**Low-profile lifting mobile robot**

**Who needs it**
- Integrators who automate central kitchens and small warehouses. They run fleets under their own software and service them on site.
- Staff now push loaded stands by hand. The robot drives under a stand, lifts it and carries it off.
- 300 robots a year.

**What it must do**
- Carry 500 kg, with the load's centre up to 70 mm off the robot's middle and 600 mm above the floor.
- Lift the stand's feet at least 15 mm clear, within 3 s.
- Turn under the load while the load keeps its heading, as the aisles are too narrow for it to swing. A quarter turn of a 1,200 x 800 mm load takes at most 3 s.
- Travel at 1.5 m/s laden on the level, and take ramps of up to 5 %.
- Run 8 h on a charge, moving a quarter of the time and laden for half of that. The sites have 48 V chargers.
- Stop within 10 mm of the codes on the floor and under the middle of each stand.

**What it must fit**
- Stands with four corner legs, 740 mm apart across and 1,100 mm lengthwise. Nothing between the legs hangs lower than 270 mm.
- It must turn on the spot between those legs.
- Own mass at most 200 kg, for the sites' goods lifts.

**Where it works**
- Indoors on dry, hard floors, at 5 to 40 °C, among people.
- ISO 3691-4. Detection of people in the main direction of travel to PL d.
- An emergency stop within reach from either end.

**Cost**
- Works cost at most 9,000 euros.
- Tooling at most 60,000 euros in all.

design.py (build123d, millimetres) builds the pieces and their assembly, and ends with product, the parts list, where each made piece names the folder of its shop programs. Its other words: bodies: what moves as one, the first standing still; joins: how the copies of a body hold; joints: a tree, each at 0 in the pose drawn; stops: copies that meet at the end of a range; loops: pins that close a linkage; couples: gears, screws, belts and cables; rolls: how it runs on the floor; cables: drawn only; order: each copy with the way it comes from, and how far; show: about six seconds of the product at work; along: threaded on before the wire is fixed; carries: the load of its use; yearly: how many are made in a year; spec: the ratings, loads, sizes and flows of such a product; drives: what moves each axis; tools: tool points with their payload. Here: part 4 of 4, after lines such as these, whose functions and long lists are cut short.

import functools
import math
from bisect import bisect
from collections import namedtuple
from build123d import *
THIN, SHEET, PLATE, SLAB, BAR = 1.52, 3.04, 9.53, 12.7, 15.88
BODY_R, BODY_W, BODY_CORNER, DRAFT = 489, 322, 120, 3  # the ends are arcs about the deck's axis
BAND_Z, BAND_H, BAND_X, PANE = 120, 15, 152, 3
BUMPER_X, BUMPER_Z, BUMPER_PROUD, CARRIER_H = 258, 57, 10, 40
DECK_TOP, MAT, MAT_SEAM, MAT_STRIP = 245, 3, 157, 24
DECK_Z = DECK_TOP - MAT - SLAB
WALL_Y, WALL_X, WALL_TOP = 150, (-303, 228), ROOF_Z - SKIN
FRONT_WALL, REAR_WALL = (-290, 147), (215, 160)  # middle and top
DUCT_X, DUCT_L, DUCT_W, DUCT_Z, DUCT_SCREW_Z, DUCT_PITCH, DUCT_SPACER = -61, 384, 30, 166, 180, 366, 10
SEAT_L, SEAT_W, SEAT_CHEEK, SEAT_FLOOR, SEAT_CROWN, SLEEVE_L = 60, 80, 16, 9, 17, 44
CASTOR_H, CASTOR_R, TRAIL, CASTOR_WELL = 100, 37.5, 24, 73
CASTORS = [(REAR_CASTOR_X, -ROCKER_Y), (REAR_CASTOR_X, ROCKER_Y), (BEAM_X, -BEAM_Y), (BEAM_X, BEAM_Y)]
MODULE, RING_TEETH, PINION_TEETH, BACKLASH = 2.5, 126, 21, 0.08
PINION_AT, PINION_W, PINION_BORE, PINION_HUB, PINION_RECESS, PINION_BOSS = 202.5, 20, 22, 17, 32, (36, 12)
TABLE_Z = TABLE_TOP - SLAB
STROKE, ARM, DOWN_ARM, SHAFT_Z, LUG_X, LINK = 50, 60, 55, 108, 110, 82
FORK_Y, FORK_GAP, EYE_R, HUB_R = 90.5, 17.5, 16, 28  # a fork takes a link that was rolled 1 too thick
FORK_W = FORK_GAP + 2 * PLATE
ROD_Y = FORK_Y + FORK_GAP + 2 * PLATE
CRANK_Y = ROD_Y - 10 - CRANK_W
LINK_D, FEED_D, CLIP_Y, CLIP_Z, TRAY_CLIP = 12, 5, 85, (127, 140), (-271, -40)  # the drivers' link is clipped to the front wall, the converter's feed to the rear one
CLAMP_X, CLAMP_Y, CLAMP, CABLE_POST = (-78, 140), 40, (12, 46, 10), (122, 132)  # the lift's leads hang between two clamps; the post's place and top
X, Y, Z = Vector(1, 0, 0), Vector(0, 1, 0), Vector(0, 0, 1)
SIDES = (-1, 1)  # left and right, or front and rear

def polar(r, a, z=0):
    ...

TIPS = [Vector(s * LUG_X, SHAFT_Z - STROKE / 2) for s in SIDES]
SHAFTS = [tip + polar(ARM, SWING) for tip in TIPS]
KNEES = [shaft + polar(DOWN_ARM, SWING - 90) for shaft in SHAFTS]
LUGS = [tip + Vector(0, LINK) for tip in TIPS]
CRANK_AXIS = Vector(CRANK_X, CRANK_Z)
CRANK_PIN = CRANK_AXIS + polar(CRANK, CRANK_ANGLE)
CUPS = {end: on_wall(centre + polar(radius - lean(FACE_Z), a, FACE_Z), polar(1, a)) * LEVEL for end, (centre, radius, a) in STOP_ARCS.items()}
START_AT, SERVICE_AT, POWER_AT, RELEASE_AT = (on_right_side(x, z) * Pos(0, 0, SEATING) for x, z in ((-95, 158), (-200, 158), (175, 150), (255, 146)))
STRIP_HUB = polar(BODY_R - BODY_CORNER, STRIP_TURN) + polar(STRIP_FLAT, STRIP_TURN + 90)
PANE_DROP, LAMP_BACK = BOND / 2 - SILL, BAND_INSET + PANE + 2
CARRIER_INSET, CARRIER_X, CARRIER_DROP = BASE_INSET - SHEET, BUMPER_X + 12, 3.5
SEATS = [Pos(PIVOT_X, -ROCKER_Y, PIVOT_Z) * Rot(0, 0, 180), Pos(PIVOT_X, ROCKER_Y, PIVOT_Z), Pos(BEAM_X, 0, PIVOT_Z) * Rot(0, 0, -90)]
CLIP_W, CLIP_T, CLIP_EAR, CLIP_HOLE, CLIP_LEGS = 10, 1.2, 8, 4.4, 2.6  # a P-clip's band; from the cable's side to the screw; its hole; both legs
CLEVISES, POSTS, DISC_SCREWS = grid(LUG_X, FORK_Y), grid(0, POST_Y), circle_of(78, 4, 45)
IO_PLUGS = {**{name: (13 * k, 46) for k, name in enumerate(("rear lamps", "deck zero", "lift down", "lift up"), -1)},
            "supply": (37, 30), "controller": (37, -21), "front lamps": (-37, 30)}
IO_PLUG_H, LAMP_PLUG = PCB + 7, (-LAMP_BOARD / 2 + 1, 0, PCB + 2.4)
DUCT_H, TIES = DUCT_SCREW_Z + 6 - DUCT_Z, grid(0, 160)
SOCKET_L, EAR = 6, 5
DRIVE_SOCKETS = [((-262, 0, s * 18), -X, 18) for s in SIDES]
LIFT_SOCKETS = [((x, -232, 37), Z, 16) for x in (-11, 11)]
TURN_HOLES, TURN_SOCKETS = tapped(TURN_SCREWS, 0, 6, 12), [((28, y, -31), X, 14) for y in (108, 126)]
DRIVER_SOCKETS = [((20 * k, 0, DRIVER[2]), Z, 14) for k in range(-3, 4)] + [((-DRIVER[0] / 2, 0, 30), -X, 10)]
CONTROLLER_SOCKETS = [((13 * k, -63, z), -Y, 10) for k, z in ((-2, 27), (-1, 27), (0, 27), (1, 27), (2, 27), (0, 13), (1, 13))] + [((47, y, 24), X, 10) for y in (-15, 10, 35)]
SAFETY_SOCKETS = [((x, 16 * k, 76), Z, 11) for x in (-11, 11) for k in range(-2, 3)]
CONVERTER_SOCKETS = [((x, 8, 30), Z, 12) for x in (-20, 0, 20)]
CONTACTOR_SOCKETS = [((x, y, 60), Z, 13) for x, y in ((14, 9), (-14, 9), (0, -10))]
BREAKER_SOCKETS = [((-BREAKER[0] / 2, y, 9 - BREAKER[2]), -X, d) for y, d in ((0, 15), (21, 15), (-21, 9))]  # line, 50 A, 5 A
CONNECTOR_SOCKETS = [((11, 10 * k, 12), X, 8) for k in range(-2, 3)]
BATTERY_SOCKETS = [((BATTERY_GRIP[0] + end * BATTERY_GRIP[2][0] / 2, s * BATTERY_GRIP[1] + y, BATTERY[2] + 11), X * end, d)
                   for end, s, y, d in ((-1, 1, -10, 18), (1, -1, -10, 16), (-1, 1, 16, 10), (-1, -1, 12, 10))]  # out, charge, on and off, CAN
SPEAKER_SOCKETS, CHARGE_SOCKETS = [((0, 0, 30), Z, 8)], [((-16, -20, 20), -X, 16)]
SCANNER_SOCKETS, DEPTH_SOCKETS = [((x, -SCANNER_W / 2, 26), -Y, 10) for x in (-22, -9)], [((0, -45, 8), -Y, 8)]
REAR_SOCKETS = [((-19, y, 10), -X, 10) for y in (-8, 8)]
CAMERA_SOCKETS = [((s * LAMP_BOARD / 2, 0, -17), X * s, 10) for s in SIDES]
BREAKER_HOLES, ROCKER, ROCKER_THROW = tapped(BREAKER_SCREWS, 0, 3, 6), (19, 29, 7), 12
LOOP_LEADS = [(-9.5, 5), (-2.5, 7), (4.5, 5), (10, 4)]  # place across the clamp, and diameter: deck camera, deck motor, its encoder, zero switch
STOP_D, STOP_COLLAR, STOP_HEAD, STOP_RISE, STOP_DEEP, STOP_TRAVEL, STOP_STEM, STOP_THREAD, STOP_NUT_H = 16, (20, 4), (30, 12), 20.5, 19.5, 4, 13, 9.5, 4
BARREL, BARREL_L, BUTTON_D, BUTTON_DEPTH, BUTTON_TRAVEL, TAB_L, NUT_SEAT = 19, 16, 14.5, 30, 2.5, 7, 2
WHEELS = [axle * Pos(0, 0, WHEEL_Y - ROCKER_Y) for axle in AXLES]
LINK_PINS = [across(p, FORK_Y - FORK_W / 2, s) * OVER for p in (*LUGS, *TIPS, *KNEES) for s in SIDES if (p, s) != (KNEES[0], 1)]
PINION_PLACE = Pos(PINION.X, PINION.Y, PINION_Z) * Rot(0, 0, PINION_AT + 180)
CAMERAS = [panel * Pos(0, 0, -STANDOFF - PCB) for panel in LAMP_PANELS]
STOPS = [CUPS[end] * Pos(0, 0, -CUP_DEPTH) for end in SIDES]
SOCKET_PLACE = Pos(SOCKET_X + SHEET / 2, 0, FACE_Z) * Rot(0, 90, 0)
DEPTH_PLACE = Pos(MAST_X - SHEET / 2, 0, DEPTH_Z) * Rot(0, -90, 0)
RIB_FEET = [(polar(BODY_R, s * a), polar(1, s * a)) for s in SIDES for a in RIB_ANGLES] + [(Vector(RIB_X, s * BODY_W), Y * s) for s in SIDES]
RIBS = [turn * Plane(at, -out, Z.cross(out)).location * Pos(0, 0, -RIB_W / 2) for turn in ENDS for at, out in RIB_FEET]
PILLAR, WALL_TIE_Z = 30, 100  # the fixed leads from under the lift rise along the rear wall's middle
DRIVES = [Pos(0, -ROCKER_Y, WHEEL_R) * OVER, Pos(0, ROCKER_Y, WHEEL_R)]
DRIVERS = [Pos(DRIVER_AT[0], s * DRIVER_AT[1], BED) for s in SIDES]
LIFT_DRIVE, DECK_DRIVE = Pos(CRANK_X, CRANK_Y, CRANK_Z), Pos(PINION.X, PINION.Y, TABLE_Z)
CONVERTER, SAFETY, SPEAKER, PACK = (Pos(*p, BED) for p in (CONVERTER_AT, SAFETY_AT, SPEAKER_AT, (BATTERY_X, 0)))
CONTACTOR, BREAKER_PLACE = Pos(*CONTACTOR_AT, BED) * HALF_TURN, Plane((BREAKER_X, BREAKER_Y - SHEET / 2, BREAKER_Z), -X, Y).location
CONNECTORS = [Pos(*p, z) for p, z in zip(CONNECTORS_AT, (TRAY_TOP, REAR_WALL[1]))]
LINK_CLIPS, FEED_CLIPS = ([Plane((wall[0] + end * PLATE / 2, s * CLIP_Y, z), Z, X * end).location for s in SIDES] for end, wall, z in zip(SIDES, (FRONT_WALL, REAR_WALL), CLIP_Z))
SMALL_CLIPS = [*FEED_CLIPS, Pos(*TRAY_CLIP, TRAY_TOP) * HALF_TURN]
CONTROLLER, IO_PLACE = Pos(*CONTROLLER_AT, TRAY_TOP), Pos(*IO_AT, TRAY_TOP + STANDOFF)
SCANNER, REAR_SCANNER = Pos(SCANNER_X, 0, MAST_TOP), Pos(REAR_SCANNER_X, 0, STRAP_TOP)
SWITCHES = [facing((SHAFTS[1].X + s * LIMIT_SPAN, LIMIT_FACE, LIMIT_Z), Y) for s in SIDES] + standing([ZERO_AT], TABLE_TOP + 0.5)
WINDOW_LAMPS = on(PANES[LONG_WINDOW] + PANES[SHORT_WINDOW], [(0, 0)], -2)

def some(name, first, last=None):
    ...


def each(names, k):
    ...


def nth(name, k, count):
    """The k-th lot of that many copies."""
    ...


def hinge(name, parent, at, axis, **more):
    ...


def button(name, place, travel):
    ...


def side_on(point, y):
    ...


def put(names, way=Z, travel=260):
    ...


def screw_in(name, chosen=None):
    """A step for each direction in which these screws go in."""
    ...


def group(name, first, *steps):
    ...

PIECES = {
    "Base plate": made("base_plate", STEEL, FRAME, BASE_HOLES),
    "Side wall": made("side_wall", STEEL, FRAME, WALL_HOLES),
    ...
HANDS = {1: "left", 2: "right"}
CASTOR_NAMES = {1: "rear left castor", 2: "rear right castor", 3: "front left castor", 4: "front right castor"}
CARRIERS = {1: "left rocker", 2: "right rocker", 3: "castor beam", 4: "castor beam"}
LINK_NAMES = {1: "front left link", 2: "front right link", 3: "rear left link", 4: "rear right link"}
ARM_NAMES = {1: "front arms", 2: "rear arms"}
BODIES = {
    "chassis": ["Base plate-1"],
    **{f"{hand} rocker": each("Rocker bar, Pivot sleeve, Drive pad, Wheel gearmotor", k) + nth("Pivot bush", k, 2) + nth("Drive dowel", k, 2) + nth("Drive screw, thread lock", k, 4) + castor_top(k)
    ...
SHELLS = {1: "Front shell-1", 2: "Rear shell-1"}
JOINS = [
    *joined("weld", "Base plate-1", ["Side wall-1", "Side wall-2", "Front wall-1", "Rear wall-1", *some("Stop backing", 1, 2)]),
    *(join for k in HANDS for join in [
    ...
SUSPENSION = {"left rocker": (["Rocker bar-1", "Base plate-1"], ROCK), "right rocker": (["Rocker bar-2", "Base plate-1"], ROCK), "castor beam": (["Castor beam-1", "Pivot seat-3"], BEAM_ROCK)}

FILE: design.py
JOINTS = [
    *(hinge(name, "chassis", seat.position, axis, range=[-swing, swing], holds_by="load") for (name, (_, swing)), seat, axis in zip(SUSPENSION.items(), SEATS, (Y, Y, X))),
    *(hinge(f"{hand} wheel", f"{hand} rocker", WHEELS[k - 1].position, Y) for k, hand in HANDS.items()),
    *(hinge(name, CARRIERS[k], (*CASTORS[k - 1], CASTOR_H), Z) for k, name in CASTOR_NAMES.items()),
    *(hinge(f"{name} wheels", name, Vector(*CASTORS[k - 1], CASTOR_R) + X * TRAIL, Y) for k, name in CASTOR_NAMES.items()),
    {"name": "lift", "type": "slide", "on": "chassis", "moves": "lift", "at": [0, 0, TABLE_Z], "axis": list(Z), "range": [0, STROKE]},
    hinge("crank", "chassis", side_on(CRANK_AXIS, CRANK_Y), Y),
    hinge("rod", "crank", side_on(CRANK_PIN, ROD_Y), Y),
    *(hinge(name, "chassis", side_on(SHAFTS[k - 1], 0), Y) for k, name in ARM_NAMES.items()),
    *(hinge(f"{hand} side link", "front arms", side_on(KNEES[0], SIDES[k - 1] * FORK_Y), Y) for k, hand in HANDS.items()),
    *(hinge(name, ARM_NAMES[(k + 1) // 2], side_on(TIPS[(k - 1) // 2], CLEVISES[k - 1][1]), Y) for k, name in LINK_NAMES.items()),
    hinge("deck", "lift", (0, 0, DECK_Z), Z),
    hinge("pinion", "lift", PINION_PLACE.position, Z),
    button("start button", START_AT, BUTTON_TRAVEL), button("power button", POWER_AT, BUTTON_TRAVEL), button("brake release button", RELEASE_AT, BUTTON_TRAVEL),
    button("front stop button", STOPS[0], STOP_TRAVEL), button("rear stop button", STOPS[1], STOP_TRAVEL),  # these latch, and are released by a twist
    hinge("main breaker", "chassis", BREAKER_PLACE.position, X, range=[0, ROCKER_THROW], holds_by=each("Main breaker body, Main breaker rocker", 1)),
]


def rocker_steps(k):
    s, hand = SIDES[k - 1], HANDS[k]
    return [group(f"{hand} tyred wheel", f"Wheel hub-{k}", put(f"Tyre-{k}", Y * s, 50)),
            group(f"{hand} drive", f"Rocker bar-{k}", put(f"Pivot sleeve-{k}", Y, 50), put(each("Drive pad, Castor pad", k), -Z, 40), *pivot_steps(k, Y * s),
                  put(nth("Drive dowel", k, 2), -Z, 20), put(each("Wheel gearmotor, Wheel gearmotor output", k), -Z, 120), *screw_in("Drive screw, thread lock", nth("Drive screw, thread lock", k, 4)),
                  *castor_steps(k), put(f"@{hand} tyred wheel", Y * s, 60), *screw_in("Wheel screw, thread lock", nth("Wheel screw, thread lock", k, 8))),
            put(f"@{hand} drive")]


def pivot_steps(k, way):
    return [put(f"Pivot bush-{2 * k - 1}", -way, 20), put(f"Pivot bush-{2 * k}", way, 20), put(f"Pivot seat-{k}", -Z, 80),
            put(f"Pivot pin-{k}", way, SEAT_W + 10), put(f"Large circlip-{k}", -way, 10)]


def castor_steps(k):
    return [put(each("Castor plate, Castor fork, Castor wheels", k), -Z, 40), *screw_in("Castor screw, thread lock", nth("Castor screw, thread lock", k, 4))]


def pin_steps(*numbers):
    ways = {k: LINK_PINS[k - 1].z_axis.direction for k in numbers}
    return [step for k in numbers for step in (put(f"Link pin-{k}", ways[k], FORK_W + 6), put(f"Small circlip-{k}", -ways[k], 6))]


def arm_steps(k):
    first, second, third, fourth = nth("Lower arm", k, 4)
    levers = [put(f"Rod lever-{i}", Y, 60) for i in (1, 2) if k == 1]
    return group(f"{ARM_NAMES[k]} weldment", f"Torque shaft-{k}", put(second, -Y, 100), put(first, -Y, 100), put(third, Y, 100), put(fourth, Y, 100), *levers,
                 put(f"Shaft bush-{2 * k - 1}", -Y, 20), put(f"Shaft bush-{2 * k}", Y, 20))


def bushed(link, bushes):
    return group(f"bushed {link}", link, put(bushes, Y, 20))


def camera_steps(k, panel, way):
    return [group(f"code camera {k}", f"Code camera-{k}", put(f"Lamp board-{k}", way, 20), put(nth("Standoff", k, 4), way, 20), put(panel, way, 80),
                  *screw_in("Camera screw", nth("Camera screw", k, 4)), put(f"Lamp diffuser-{k}", way, 80)), put(f"@code camera {k}")]


def hung_arms(k):
    """A torque shaft with its upper links and their clevises."""
    links = (2 * k - 1, 2 * k)
    return [*(put(f"@bushed Upper link-{i}", Z, 60) for i in links), *pin_steps(*(i + 4 for i in links)), put(nth("Clevis", k, 2), Z, 60), *pin_steps(*links)]


def stub_steps(k):
    return [*(put(f"Short shaft-{2 * k - 1 + i}", Y * s, 40) for i, s in enumerate(SIDES)), *screw_in("Short shaft screw, thread lock", nth("Short shaft screw, thread lock", k, 8))]


def shell_steps(k):
    end = SIDES[k - 1]
    out, panel = CUPS[end].z_axis.direction, START_AT.z_axis.direction
    fittings = [put(rib, place.x_axis.direction, 20) for rib, place in zip(nth("Shell rib", k, len(RIB_FEET)), RIBS[(k - 1) * len(RIB_FEET):])]
    for i, s in enumerate(SIDES):
        n = 2 * k - 1 + i
        fittings += [put([f"Window lamp-{n}", f"Window lamp-{n + 4}"], Y * -s, 10), put([f"Long light window-{n}", f"Short light window-{n}"], Y * s, 10)]
    if end < 0:
        fittings += [put("Slot floor-1", X, 100), put("Slot ceiling-1", X, 100), put(some("Slot back", 1, 2), X, 10),
                     put(each("Start button body, Start button cap", 1), panel, 45), put("Service socket-1", panel, 40), put(each("Start button nut, Panel nut", 1), -panel, 40)]
    else:
        for use in ("Power", "Brake release"):
            fittings += [put(each(f"{use} button body, {use} button cap", 1), panel, 45), put(f"{use} button nut-1", -panel, 40)]
        fittings += [put(f"Seam strip-{i}", -X, 20) for i in HANDS]
    return [group(f"lamp band {k}", f"Light band-{k}", put(f"Band lamp-{k}", X * -end, 360)),
            group(f"fitted shell {k}", SHELLS[k], *fittings, put(f"@lamp band {k}", X * end, 360), put(f"Stop cup-{k}", out, 40),
                  put(each("Emergency stop body, Emergency stop head", k), out, 60), put(f"Emergency stop nut-{k}", -out, 20)),
            put(f"@fitted shell {k}")]


def foot_screws(first, last):
    return screw_in("Foot screw, thread lock", some("Foot screw, thread lock", first, last))


ORDER = [
    {"put": ["Base plate-1"]}, put(some("Side wall", 1, 2)), put(["Front wall-1", "Rear wall-1", *some("Stop backing", 1, 2)]),
    *(put(nth("Guide block", k, 2), Y * -s, 20) for k, s in zip(HANDS, SIDES)), *({"put": nth("Guide bush", k, 2), "path": [[0, 0, 20], [0, -s * 50, 0], [0, 0, 260]]} for k, s in zip(HANDS, SIDES)),
    put(some("Battery dowel", 1, 2) + some("Seat dowel", 1, 6)),
    *(put(each("Large edge trim, Small edge trim", k), Y * s, 15) for k, s in zip(HANDS, SIDES)),
    # Lift: each shaft goes in by itself and is pinned while the chassis is open from above; the plate then slides down on its posts
    group("crank with pin", "Crank-1", put("Crank pin-1", Y, 20)),
    group("bushed rod", "Connecting rod-1", put("Link bush-13", Y, 20), put(each("Rod bearing outer ring, Rod bearing inner ring", 1), Y, 20)),
    group("lift drive", each("Lift gearmotor, Lift gearmotor output", 1), put("@crank with pin", Y, 30), *screw_in("Crank screw, thread lock"), put("@bushed rod", Y, 30), put("Large circlip-4", Y, 10)),
    {"put": ["@lift drive"], "path": [[-6, 0, 0], [0, 0, 260]]}, *screw_in("Lift drive screw, thread lock"),
    put(["Crank guard-1", "Limit bracket-1"]), *foot_screws(5, 8), put(some("Proximity switch", 1, 2), -Y, 50), put(some("Switch nut", 1, 2), Y, 20),
    arm_steps(1), arm_steps(2),
    *(bushed(f"Upper link-{k}", nth("Link bush", k, 2)) for k in LINK_NAMES), *(bushed(f"Side link-{k}", nth("Link bush", 4 + k, 2)) for k in HANDS),
    group("rear linkage", "@rear arms weldment", *hung_arms(2), *(put(f"@bushed Side link-{k}", -Z, 60) for k in HANDS), *pin_steps(10, 11)), put("@rear linkage"), *stub_steps(2),
    group("front linkage", "@front arms weldment", *hung_arms(1)), {"put": ["@front linkage"], "path": [[-6, 0, 0], [0, 0, 260]]}, *stub_steps(1),
    {"put": ["Link pin-9"], "path": [[0, FORK_W + 6, 0], [45, 0, 0], [0, 0, 260]]}, put("Small circlip-9", -Y, 6), put("Rod pin-1", Y, 100), put("Small circlip-12", -Y, 6),
    *camera_steps(2, "Camera bridge-1", -Z), put("Cable post-1"), *foot_screws(9, 14), put("Cable clamp-2"), *screw_in("Clamp screw", nth("Clamp screw", 2, 2)),
    group("deck drive", each("Deck gearmotor, Deck gearmotor output", 1), put("Key-1", polar(1, PINION_AT + 180), 5)),
    group("lift table", "Lift plate-1", put(some("Guide post", 1, 2), Z, 140), put("@deck drive", -Z, 60), *screw_in("Deck drive screw, thread lock"),
          put("Proximity switch-3", -Z, 40), put("Switch nut-3", -Z, 40), put("Cable clamp-1", -Z, 20), *screw_in("Clamp screw", nth("Clamp screw", 1, 2))),
    put("@lift table"), *screw_in("Clevis screw, thread lock"), put(["Left lift skirt-1", "Right lift skirt-1"]), *screw_in("Skirt screw, thread lock"),
    *camera_steps(1, "Camera disc-1", Z), *screw_in("Disc screw, thread lock"),

    group("dowelled ring", each("Slewing ring inner, Slewing ring gear", 1), put(some("Ring dowel", 1, 2), -Z, 20), put(some("Deck dowel", 1, 2), Z, 20)),
    put("@dowelled ring"), *screw_in("Ring screw, thread lock"), put("Pinion-1"), put("Pinion circlip-1"),
    # Running gear
    put(some("Large cable clip", 1, 2), -X, 20), put(some("Small cable clip", 1, 2), X, 20), *screw_in("Clip screw", some("Clip screw", 1, 4)),
    put(["Contactor-1", "Converter-1", "Safety controller-1", "Servo driver-1", "Servo driver-2", "Speaker-1"]), *screw_in("Unit screw, thread lock"), *screw_in("Speaker screw"),
    *rocker_steps(1), *rocker_steps(2), put(some("Tray spacer", 1, 4)), put(some("Cable tray", 1, 2)), *screw_in("Cable tray screw, thread lock"),
    group("front sensors", "Scanner bracket-1", put("Depth camera-1", -X, 30), *screw_in("Depth camera screw")), put("@front sensors"), put("Socket bracket-1"), *foot_screws(1, 4),
    put("Charging socket-1", X, 60), *screw_in("Socket screw"),
    group("front axle", "Castor beam-1", put("Pivot sleeve-3", X, 50), put(some("Castor pad", 3, 4), -Z, 40), *pivot_steps(3, X), *castor_steps(3), *castor_steps(4)),
    put("@front axle"), *screw_in("Seat screw, thread lock"), put("Laser scanner-1"), *screw_in("Scanner screw"),
    # Electrics
    put("Control tray-1"), *screw_in("Tray screw, thread lock"), put("Controller-1"), *screw_in("Controller screw"), put(nth("Standoff", 3, 4)), put("IO board-1"), *screw_in("Board screw"),
    put(some("Shell connector", 1, 2)), *screw_in("Connector screw"), put("Small cable clip-3"), *screw_in("Clip screw", ["Clip screw-5"]),
    put("Breaker bracket-1"), *foot_screws(15, 16), {"put": each("Main breaker body, Main breaker rocker", 1), "path": [[0, -6, 0], [0, 0, 260]]}, *screw_in("Breaker screw"),
    {"put": [*some("Cable tie", 1, 4), "Wall tie-1"], "in_place": "tied"},
    # Skin, battery and deck
    *(put(f"Bumper carrier-{k}", X * s) for k, s in zip(HANDS, SIDES)), *screw_in("Bumper screw, thread lock"), *(put(f"Bumper safety edge-{k}", X * s) for k, s in zip(HANDS, SIDES)),
    *shell_steps(2), *shell_steps(1),
    put("Battery-1"), group("strap", "Battery strap-1", put("Battery pad-1", -Z, 20), put("Rear obstacle sensor-1"), *screw_in("Rear sensor screw")),
    put("@strap"), *screw_in("Strap screw, thread lock"),
    *(put(f"{name}-{k}", Y * s, 70) for k, s in zip(HANDS, SIDES) for name in ("Hub cap", "Cap boss")),
    put(some("Cover sleeve", 1, 8)), put(some("Lid spacer", 1, 8)), put(["Front lid-1", "Rear lid-1"]), put(some("Cover washer", 1, 8)), *screw_in("Cover screw"),
    put("Deck-1"), *screw_in("Deck screw, thread lock"), put(["Centre mat-1", "Name plate-1"]), put(some("Corner mat", 1, 4)), put(some("Mat strip", 1, 2)),
]

# ---------------------------------------------------------------- Harness
End = namedtuple("End", "at way body", defaults=("chassis",))  # a plug, or a place where a cable is held


def lead(place, at, way, body="chassis"):
    return End((place * Pos(*at)).position, (place * Pos(way)).position - place.position, body)


def plug(place, sockets, k=0, body="chassis"):
    return lead(place, Vector(sockets[k][0]) + sockets[k][1] * SOCKET_L, sockets[k][1], body)


def io(name):
    return lead(IO_PLACE, (*IO_PLUGS[name], IO_PLUG_H), Z)


def driver(side, k):
    return plug(DRIVERS[side], DRIVER_SOCKETS, k)


def controller(k):
    return plug(CONTROLLER, CONTROLLER_SOCKETS, k)


def safety(k):
    return plug(SAFETY, SAFETY_SOCKETS, k)


def connector(end, k):
    return plug(CONNECTORS[end], CONNECTOR_SOCKETS, k)


def breaker(k):
    return plug(BREAKER_PLACE, BREAKER_SOCKETS, k)


def lane(s, k, d=5, start=-TIES[1][1], stop=TIES[1][1], over=0):
    """Lane k of the cable tray on side s, rearward through its ties; thick cables lie in lane 4, at the open edge, one over another of that diameter."""
    across = DUCT_W - d / 2 - 0.3 if k == 4 else THIN + 3 + 5.4 * (k % 5)
    y, z = s * (WALL_Y + PLATE + DUCT_SPACER + across), DUCT_Z + THIN + d / 2 + 0.2 + 5.4 * (k // 5) + over
    return [End(Vector(DUCT_X + x, y, z), X) for x in (start, stop)]


def forward(stations):
    return [s._replace(way=-s.way) for s in stations[::-1]]


def clipped(clip, d):
    """Through a P-clip, from left to right."""
    return End((clip * Pos(0, 0, d / 2 + CLIP_T)).position, Y)


def loop(k):
    """Lead k over the cable post, through a loop that hangs half the stroke below it, and through the clamp under the lift plate."""
    y, d = CLAMP_Y + LOOP_LEADS[k][0], LOOP_LEADS[k][1]
    low, high = CABLE_POST[1] + d / 2, TABLE_Z - d / 2
    return [*(End(Vector(x, y, low), -X) for x in (SHAFTS[1].X + 6, CABLE_POST[0])), End(Vector(50, y, low - STROKE / 2), -X, "lift"),
            *(End(Vector(CLAMP_X[0] + s * CLAMP[0] / 2, y, high), -X, "lift") for s in (1, -1))]


def down_the_wall(y):
    return End(Vector(REAR_WALL[0] - PLATE / 2 - 2.7, y, WALL_TIE_Z), -Z)


def flank(x, s, inset, z):
    """A lead that leaves the back of a strip on side s."""
    return End(Vector(x, s * (STRIP_HUB.Y + BODY_CORNER - inset), z), Y * -s)


def cable(d, finish, start, *way, end):
    """A free point of the way moves with the last place where the cable was held."""
    stations = [start, *way, end._replace(way=-end.way)]
    points = [s.at if isinstance(s, End) else Vector(s) for s in stations]
    for k, s in enumerate(stations):
        if not isinstance(s, End):
            p, q, r = points[k - 1:k + 2]
            stations[k] = End(q, ((q - p).normalized() + (r - q).normalized()).normalized(), stations[k - 1].body)
    return {"d": d, "finish": finish, "through": [[body, [round(v, 2) for v in p], [round(v, 3) for v in w]] for p, w, body in stations]}


def lamp_leads(long, short):
    """From the light band to the long window's lamp, and on to the short one's."""
    feed = lead(long, (10, -6, 0), -Z)
    hops = [(flank(feed.at.X, math.copysign(1, feed.at.Y), LAMP_BACK, BAND_Z), feed), (lead(long, (-10, 5, 0), -Z), lead(short, (-10, 2, 0), -Z))]
    return [cable(4, SIGNAL, start, (start.at + end.at) / 2 + end.way * 15, end=end) for start, end in hops]


POWER, MOTOR, DATA, SIGNAL, SAFE = "#b8281c rubber", "#e07818 rubber", "#2c8a48 rubber", "#3a3a3c rubber", "#e8c020 rubber"
BUTTON_TABS, STOP_TABS = (0, 0, -BUTTON_DEPTH - TAB_L), (0, 3.25, 1.5 - STOP_DEEP)
CABLES = [
    # 48 V
    cable(8, POWER, plug(SOCKET_PLACE, CHARGE_SOCKETS), (450, -37, 145), (430, -75, 165), (402, -98, 168), end=plug(PACK, BATTERY_SOCKETS, 1)),
    cable(11, POWER, plug(PACK, BATTERY_SOCKETS, 0), (245, 107, 165), (233, 204, 157), (200, 238, 137), end=breaker(0)),
    cable(11, POWER, breaker(1), (193, 257, 139), end=plug(CONTACTOR, CONTACTOR_SOCKETS, 0)),
    cable(11, POWER, driver(1, 6), (-114, 260, 170), (-87, 204, 174), *lane(1, 4, 11, 0), (186, 219, 171), (229, 249, 141), end=plug(CONTACTOR, CONTACTOR_SOCKETS, 1)),
    cable(LINK_D, POWER, driver(0, 5), (-142, -270, 160), (-152, -244, 182), (-177, -208, 183), *forward(lane(-1, 4, LINK_D, -DUCT_L / 2, -TIES[1][1])), (-299, -187, 155), (-316, -159, 135),
          *(clipped(clip, LINK_D) for clip in LINK_CLIPS), (-313, 155, 134), (-295, 186, 157), *lane(1, 4, LINK_D, -DUCT_L / 2, -TIES[1][1]),
          (-196, 202, 175), (-170, 243, 179), (-162, 268, 163), end=driver(1, 4)),
    cable(FEED_D, POWER, plug(CONVERTER, CONVERTER_SOCKETS, 2), (245, -252, 134), (238, -184, 152), (234, -145, 144), *(clipped(clip, FEED_D) for clip in FEED_CLIPS),
          (232, 138, 138), (233, 177, 137), (201, 226, 124), (171, 245, 114), end=breaker(2)),
    # Motors with their brakes, and encoders
    cable(9, MOTOR, driver(0, 0), (-266, -279, 172), (-317, -270, 157), (-321, -239, 130), end=plug(DRIVES[0], DRIVE_SOCKETS, 0, "left rocker")),
    cable(9, MOTOR, driver(1, 0), (-266, 278, 172), (-317, 269, 157), (-321, 239, 130), end=plug(DRIVES[1], DRIVE_SOCKETS, 1, "right rocker")),
    cable(5, DATA, driver(0, 1), (-258, -288, 177), (-311, -278, 128), (-313, -238, 86), end=plug(DRIVES[0], DRIVE_SOCKETS, 1, "left rocker")),
    cable(5, DATA, driver(1, 1), (-262, 291, 184), (-312, 271, 143), (-308, 237, 102), end=plug(DRIVES[1], DRIVE_SOCKETS, 0, "right rocker")),
    cable(9, MOTOR, driver(0, 2), (-204, -255, 170), (-214, -189, 158), (-218, -142, 149), end=plug(LIFT_DRIVE, LIFT_SOCKETS, 0)),
    cable(5, DATA, driver(0, 3), (-184, -251, 168), (-194, -181, 156), end=plug(LIFT_DRIVE, LIFT_SOCKETS, 1)),
    cable(7, MOTOR, driver(1, 5), (-138, 254, 177), (-118, 212, 186), *lane(1, 4, 7, -20, over=11), (147, 194, 183), (173, 169, 164), (193, 127, 159), (199, 53, 145), *loop(1),
          end=plug(DECK_DRIVE, TURN_SOCKETS, 0, "lift")),
    cable(5, DATA, driver(1, 3), (-172, 259, 182), (-138, 220, 177), *lane(1, 2, 5, 10, DUCT_L / 2), (167, 165, 168), (188, 118, 155), (195, 61, 144), *loop(2),
          end=plug(DECK_DRIVE, TURN_SOCKETS, 1, "lift")),
    # 24 V and the stop circuit
    cable(5, POWER, safety(7), (-332, -227, 153), (-315, -175, 156), *lane(-1, 7, start=-DUCT_L / 2), (155, -212, 164), (187, -247, 132), end=plug(CONVERTER, CONVERTER_SOCKETS, 0)),
    cable(5, POWER, io("supply"), (-310, 135, 191), (-315, 165, 162), (-330, 132, 137), (-324, -112, 134), (-315, -154, 144), (-295, -174, 157), *lane(-1, 1, start=-DUCT_L / 2),
          (200, -203, 163), (224, -242, 128), end=plug(CONVERTER, CONVERTER_SOCKETS, 1)),
    cable(4, SAFE, safety(8), (-330, -189, 148), (-328, -132, 140), (-336, 137, 139), (-311, 183, 166), (-271, 190, 182), *lane(1, 12), (166, 199, 188), (215, 269, 150),
          end=plug(CONTACTOR, CONTACTOR_SOCKETS, 2)),
    cable(5, SAFE, safety(5), (-311, -295, 151), (-302, -304, 92), (-283, -285, 69), end=driver(0, 7)),
    cable(5, SAFE, safety(9), (-334, -183, 141), (-320, -110, 124), (-328, 149, 129), (-332, 226, 108), (-301, 265, 78), end=driver(1, 7)),
    cable(5, SAFE, safety(4), (-367, -190, 138), (-398, -165, 123), (-442, -155, 126), (-452, -92, 122), end=plug(SCANNER, SCANNER_SOCKETS, 0)),
    cable(5, SAFE, safety(2), (-333, -223, 149), (-278, -188, 139), (-262, -167, 144), (-257, -142, 158), clipped(SMALL_CLIPS[2], 5), (-241, 12, 161), end=connector(0, 0)),
    cable(5, SAFE, safety(1), (-347, -215, 153), (-335, -143, 141), (-335, -111, 138), (-346, 130, 135), (-326, 179, 149), (-294, 189, 169), *lane(1, 7, start=-DUCT_L / 2), (192, 197, 173),
          (269, 159, 167), end=connector(1, 4)),
    cable(4, SAFE, safety(0), (-344, -277, 152), (-311, -289, 128), (-282, -282, 62), end=flank(-264, -1, CARRIER_INSET, 46)),
    cable(4, SAFE, safety(6), (-322, -234, 155), (-264, -193, 183), *lane(-1, 11), (199, -214, 171), (244, -242, 113), (260, -277, 63), end=flank(264, -1, CARRIER_INSET, 46)),
    cable(5, DATA, controller(5), (-350, -194, 154), end=safety(3)),
    # The shells' own leads, which end in plugs under the lids
    cable(4, SAFE, connector(0, 1), (-239, 19, 169), (-268, -42, 186), (-331, -130, 192), (-363, -187, 165), (-383, -184, 130), (-424, -140, 126), end=lead(STOPS[0], STOP_TABS, Y)),
    cable(4, SAFE, connector(0, 4), (-242, 89, 173), (-279, 119, 186), (-303, 140, 189), (-308, 180, 188), (-285, 218, 185), (-153, 234, 157), (-109, 252, 155), end=lead(START_AT, BUTTON_TABS, -Z)),
    cable(5, DATA, controller(9), (-255, 1, 177), (-283, 70, 179), (-327, 149, 177), (-294, 201, 183), (-234, 233, 179), (-207, 261, 162), end=lead(SERVICE_AT, (0, 0, -26), -Z)),
    cable(4, SIGNAL, io("front lamps"), (-371, 141, 189), (-345, 206, 178), (-287, 275, 131), end=flank(-275, 1, LAMP_BACK, BAND_Z)),
    cable(4, SAFE, connector(1, 2), (267, 125, 184), (314, 207, 165), (346, 258, 132), end=lead(STOPS[1], STOP_TABS, Y)),
    cable(4, SAFE, connector(1, 1), (265, 132, 176), (263, 200, 165), (257, 245, 149), end=lead(RELEASE_AT, BUTTON_TABS, -Z)),
    cable(4, SIGNAL, connector(1, 0), (275, 114, 180), (284, 209, 157), (279, 277, 127), end=flank(278, 1, LAMP_BACK, BAND_Z)),
    cable(4, SIGNAL, plug(PACK, BATTERY_SOCKETS, 2), (261, 142, 183), (225, 204, 183), (196, 243, 166), end=lead(POWER_AT, BUTTON_TABS, -Z)),
    # Switches and lamps
    cable(4, SIGNAL, io("lift up"), (-319, 144, 188), (-302, 169, 181), *lane(1, 0, stop=DUCT_L / 2), (176, 144, 158), (190, 95, 142), (192, 22, 125), down_the_wall(3), (182, -1, 74),
          (154, 6, 58), end=lead(SWITCHES[0], (0, 0, -38), -Z)),
    cable(4, SIGNAL, io("lift down"), (-327, 140, 184), (-308, 173, 174), *lane(1, 1, stop=DUCT_L / 2), (168, 160, 160), (199, 107, 143), (195, 33, 130), down_the_wall(9),
          (189, 13, 66), end=lead(SWITCHES[1], (0, 0, -38), -Z)),
    cable(4, SIGNAL, io("deck zero"), (-341, 142, 187), (-309, 172, 184), *lane(1, 5, stop=DUCT_L / 2), (168, 154, 174), (189, 118, 168), (193, 68, 149), *loop(3), (-104, 54, 171),
          (-89, 74, 135), (-77, 109, 140), end=lead(SWITCHES[2], (0, 0, -38), -Z, "lift")),
    cable(4, SIGNAL, io("rear lamps"), (-349, 145, 188), (-322, 180, 177), *lane(1, 6, start=-DUCT_L / 2), (216, 171, 183), (257, 135, 179), end=connector(1, 3)),
    *(hop for long, short in zip(WINDOW_LAMPS, WINDOW_LAMPS[4:]) for hop in lamp_leads(long, short)),
    *(cable(3.5, SIGNAL, plug(place, CAMERA_SOCKETS, 0, body), (place * Pos(-43, 0, -6.5)).position, end=lead(place, LAMP_PLUG, -X, body)) for place, body in zip(CAMERAS, ("lift", "chassis"))),
    # Data
    cable(5, DATA, io("controller"), (-290, 44, 193), (-250, -22, 185), end=controller(8)),
    cable(5, DATA, controller(6), (-314, -192, 174), (-243, -246, 188), (-187, -268, 178), end=driver(0, 4)),
    cable(5, DATA, controller(4), (-295, -174, 180), *lane(-1, 5, stop=DUCT_L / 2), (168, -154, 173), (190, -90, 159), (200, -4, 152), *loop(0), (-120, 5, 173), (-99, -24, 169),
          end=plug(CAMERAS[0], CAMERA_SOCKETS, 1, "lift")),
    cable(5, DATA, controller(3), (-316, -159, 174), *lane(-1, 0, stop=DUCT_L / 2), (177, -145, 156), (192, -94, 143), (180, -37, 134), down_the_wall(-8), (153, -16, 63), (71, -69, 79),
          (20, -68, 102), end=plug(CAMERAS[1], CAMERA_SOCKETS, 1)),
    cable(5, DATA, controller(2), (-296, -179, 189), *lane(-1, 6), (203, -179, 183), (265, -130, 177), (304, -22, 179), end=plug(REAR_SCANNER, REAR_SOCKETS, 1)),
    cable(5, DATA, plug(REAR_SCANNER, REAR_SOCKETS, 0), (338, -10, 173), (269, -41, 171), end=plug(PACK, BATTERY_SOCKETS, 3)),
    cable(5, DATA, controller(0), (-370, -168, 156), (-389, -160, 132), (-422, -116, 130), (-441, -66, 121), end=plug(SCANNER, SCANNER_SOCKETS, 1)),
    cable(4, DATA, controller(1), (-368, -176, 155), (-400, -178, 125), (-431, -149, 116), (-448, -102, 107), (-462, -73, 85), end=plug(DEPTH_PLACE, DEPTH_SOCKETS)),
    cable(3.5, SIGNAL, controller(7), (-251, -52, 179), (-261, 48, 192), (-333, 147, 186), (-337, 222, 132), end=plug(SPEAKER, SPEAKER_SOCKETS)),
]

PAYLOAD = 500  # kg
product = {
    "name": "Low-profile lifting mobile robot",
    "yearly": 300,
    "pieces": PIECES,
    "bodies": BODIES,
    "joins": JOINS,
    "joints": JOINTS,
    "stops": [{"joint": name, "at": s * swing, "between": pair} for name, (pair, swing) in SUSPENSION.items() for s in SIDES],
    "loops": [{"between": ["rod", "front arms"], "at": side_on(KNEES[0], ROD_Y), "axis": list(Y)},
              *({"between": [f"{hand} side link", "rear arms"], "at": side_on(KNEES[1], SIDES[k - 1] * FORK_Y), "axis": list(Y)} for k, hand in HANDS.items()),
              *({"between": [name, "lift"], "at": [*CLEVISES[k - 1], LUGS[0].Y], "axis": list(Y)} for k, name in LINK_NAMES.items())],
    "couples": [{"follows": "pinion", "drive": "deck", "ratio": -RING_TEETH / PINION_TEETH, "between": ["Pinion-1", "Slewing ring gear-1"]}],
    "rolls": {"along": list(-X), "wheels": [*([f"{hand} wheel", f"Tyre-{k}"] for k, hand in HANDS.items()), *([f"{name} wheels", f"Castor wheels-{k}"] for k, name in CASTOR_NAMES.items())]},
    # The lift's motor turns the crank, so its force changes along the stroke; the least is listed: 230 N m on 27.5 mm a radian, less 15 % for the bushes
    # The deck's motor gives 34 N m through 21 to 126 teeth; at its peak the pinion's key bears 110 MPa.
    "drives": [*({"joint": f"{hand} wheel", "by": each("Wheel gearmotor, Wheel gearmotor output", k), "rated": 36, "peak": 100, "speed": 1080, "brake": True} for k, hand in HANDS.items()),
               {"joint": "lift", "by": each("Lift gearmotor, Lift gearmotor output", 1), "rated": 7000, "peak": 10000, "speed": 25, "brake": True},
               {"joint": "deck", "by": each("Deck gearmotor, Deck gearmotor output", 1), "rated": 150, "peak": 400, "speed": 90, "brake": True}],
    "tools": [{"on": "Deck-1", "at": [0, 0, DECK_TOP], "payload_kg": PAYLOAD}],
    "carries": [{"on": ["Deck-1"], "newtons": round(9.81 * PAYLOAD)}],
    # 48 V, in 2 x 6 mm2: battery, the 50 A pole of the main breaker, contactor, right driver, and by the link cable, with the CAN bus, the left driver.
    #   The breaker is the battery's isolator too: its rocker, in the right side, cuts off or resets both rails with the load on the deck and the covers shut.
    #   The power button switches the battery's remote input; the contactor's precharge resistor fills the drivers before it closes.
    #   The charging socket feeds the battery's switched port with 20 A; it is dead until its pilot contact meets the charger's.
    #   Left driver: left wheel and lift motors. Right driver: right wheel and deck motors. Each has a motor cable with its brake's cores, and an encoder cable.
    #   The link cable passes ahead of the front wall, away from the lift. The leads to the lift hang in a loop between two clamps; those of the shells end in plugs under the lids.
    # 24 V, 6 A: from the converter, which hangs on the breaker's 5 A pole ahead of the contactor, by two fused outputs to the safety controller and the IO board.
    #   Safety controller: both contacts of each stop button, both bumpers and the laser scanner's two outputs, each on an input of its own; the start button as monitored reset.
    #   A stop is a ramp at 1 m/s2, or with a load at 0.8 forward and 0.3 downhill; then both channels of each driver's safe torque off drop, the brakes fall in, and the contactor opens, its mirror contact read back.
    #   The same cables feed the drivers' logic and brakes, so positions are kept through a stop.
    #   The brake release button is a two-channel input of the safety controller. It frees the wheel brakes only while it is held, and only if it is pressed anew with the torque off
    #   and the wheels at rest; while it is in, reset and start are refused.
    #   The robot turns on the spot to change direction. It reverses, to dock or to back off a pressed bumper, at the drivers' safe 0.1 m/s at most:
    #   50 ms of response and the ramp take 5 mm each, within the safety edge's 12. Downhill with a load the drivers keep to 0.05 m/s in reverse, and to 1 m/s forward.
    #   IO board: the two lift switches and the deck's zero switch; front and rear lamps, each band feeding its window lamps; 24 V and CAN to the controller.
    #   Controller: CAN to the left driver, the safety controller, and by the rear sensor to the battery; supply and data to the laser scanner, depth camera,
    #   rear sensor and both code cameras, which feed their lamp boards; speaker; service socket.
    "cables": CABLES,
    "order": ORDER,
    "show": [{"light": True, "seconds": 0.3}, {"move": {"roll": 400}, "seconds": 1.5}, {"move": {"lift": STROKE}, "seconds": 2}, {"move": {"deck": 180}, "seconds": 2},
             {"move": {"roll": 800}, "seconds": 1.5}, {"move": {"lift": 0}, "seconds": 2}],
    "spec": {"size": [2 * (BODY_R + BUMPER_PROUD), 2 * (BODY_W + BUMPER_PROUD), DECK_TOP], "grams": 150000, "volts": 48, "run_hours": 8},
}
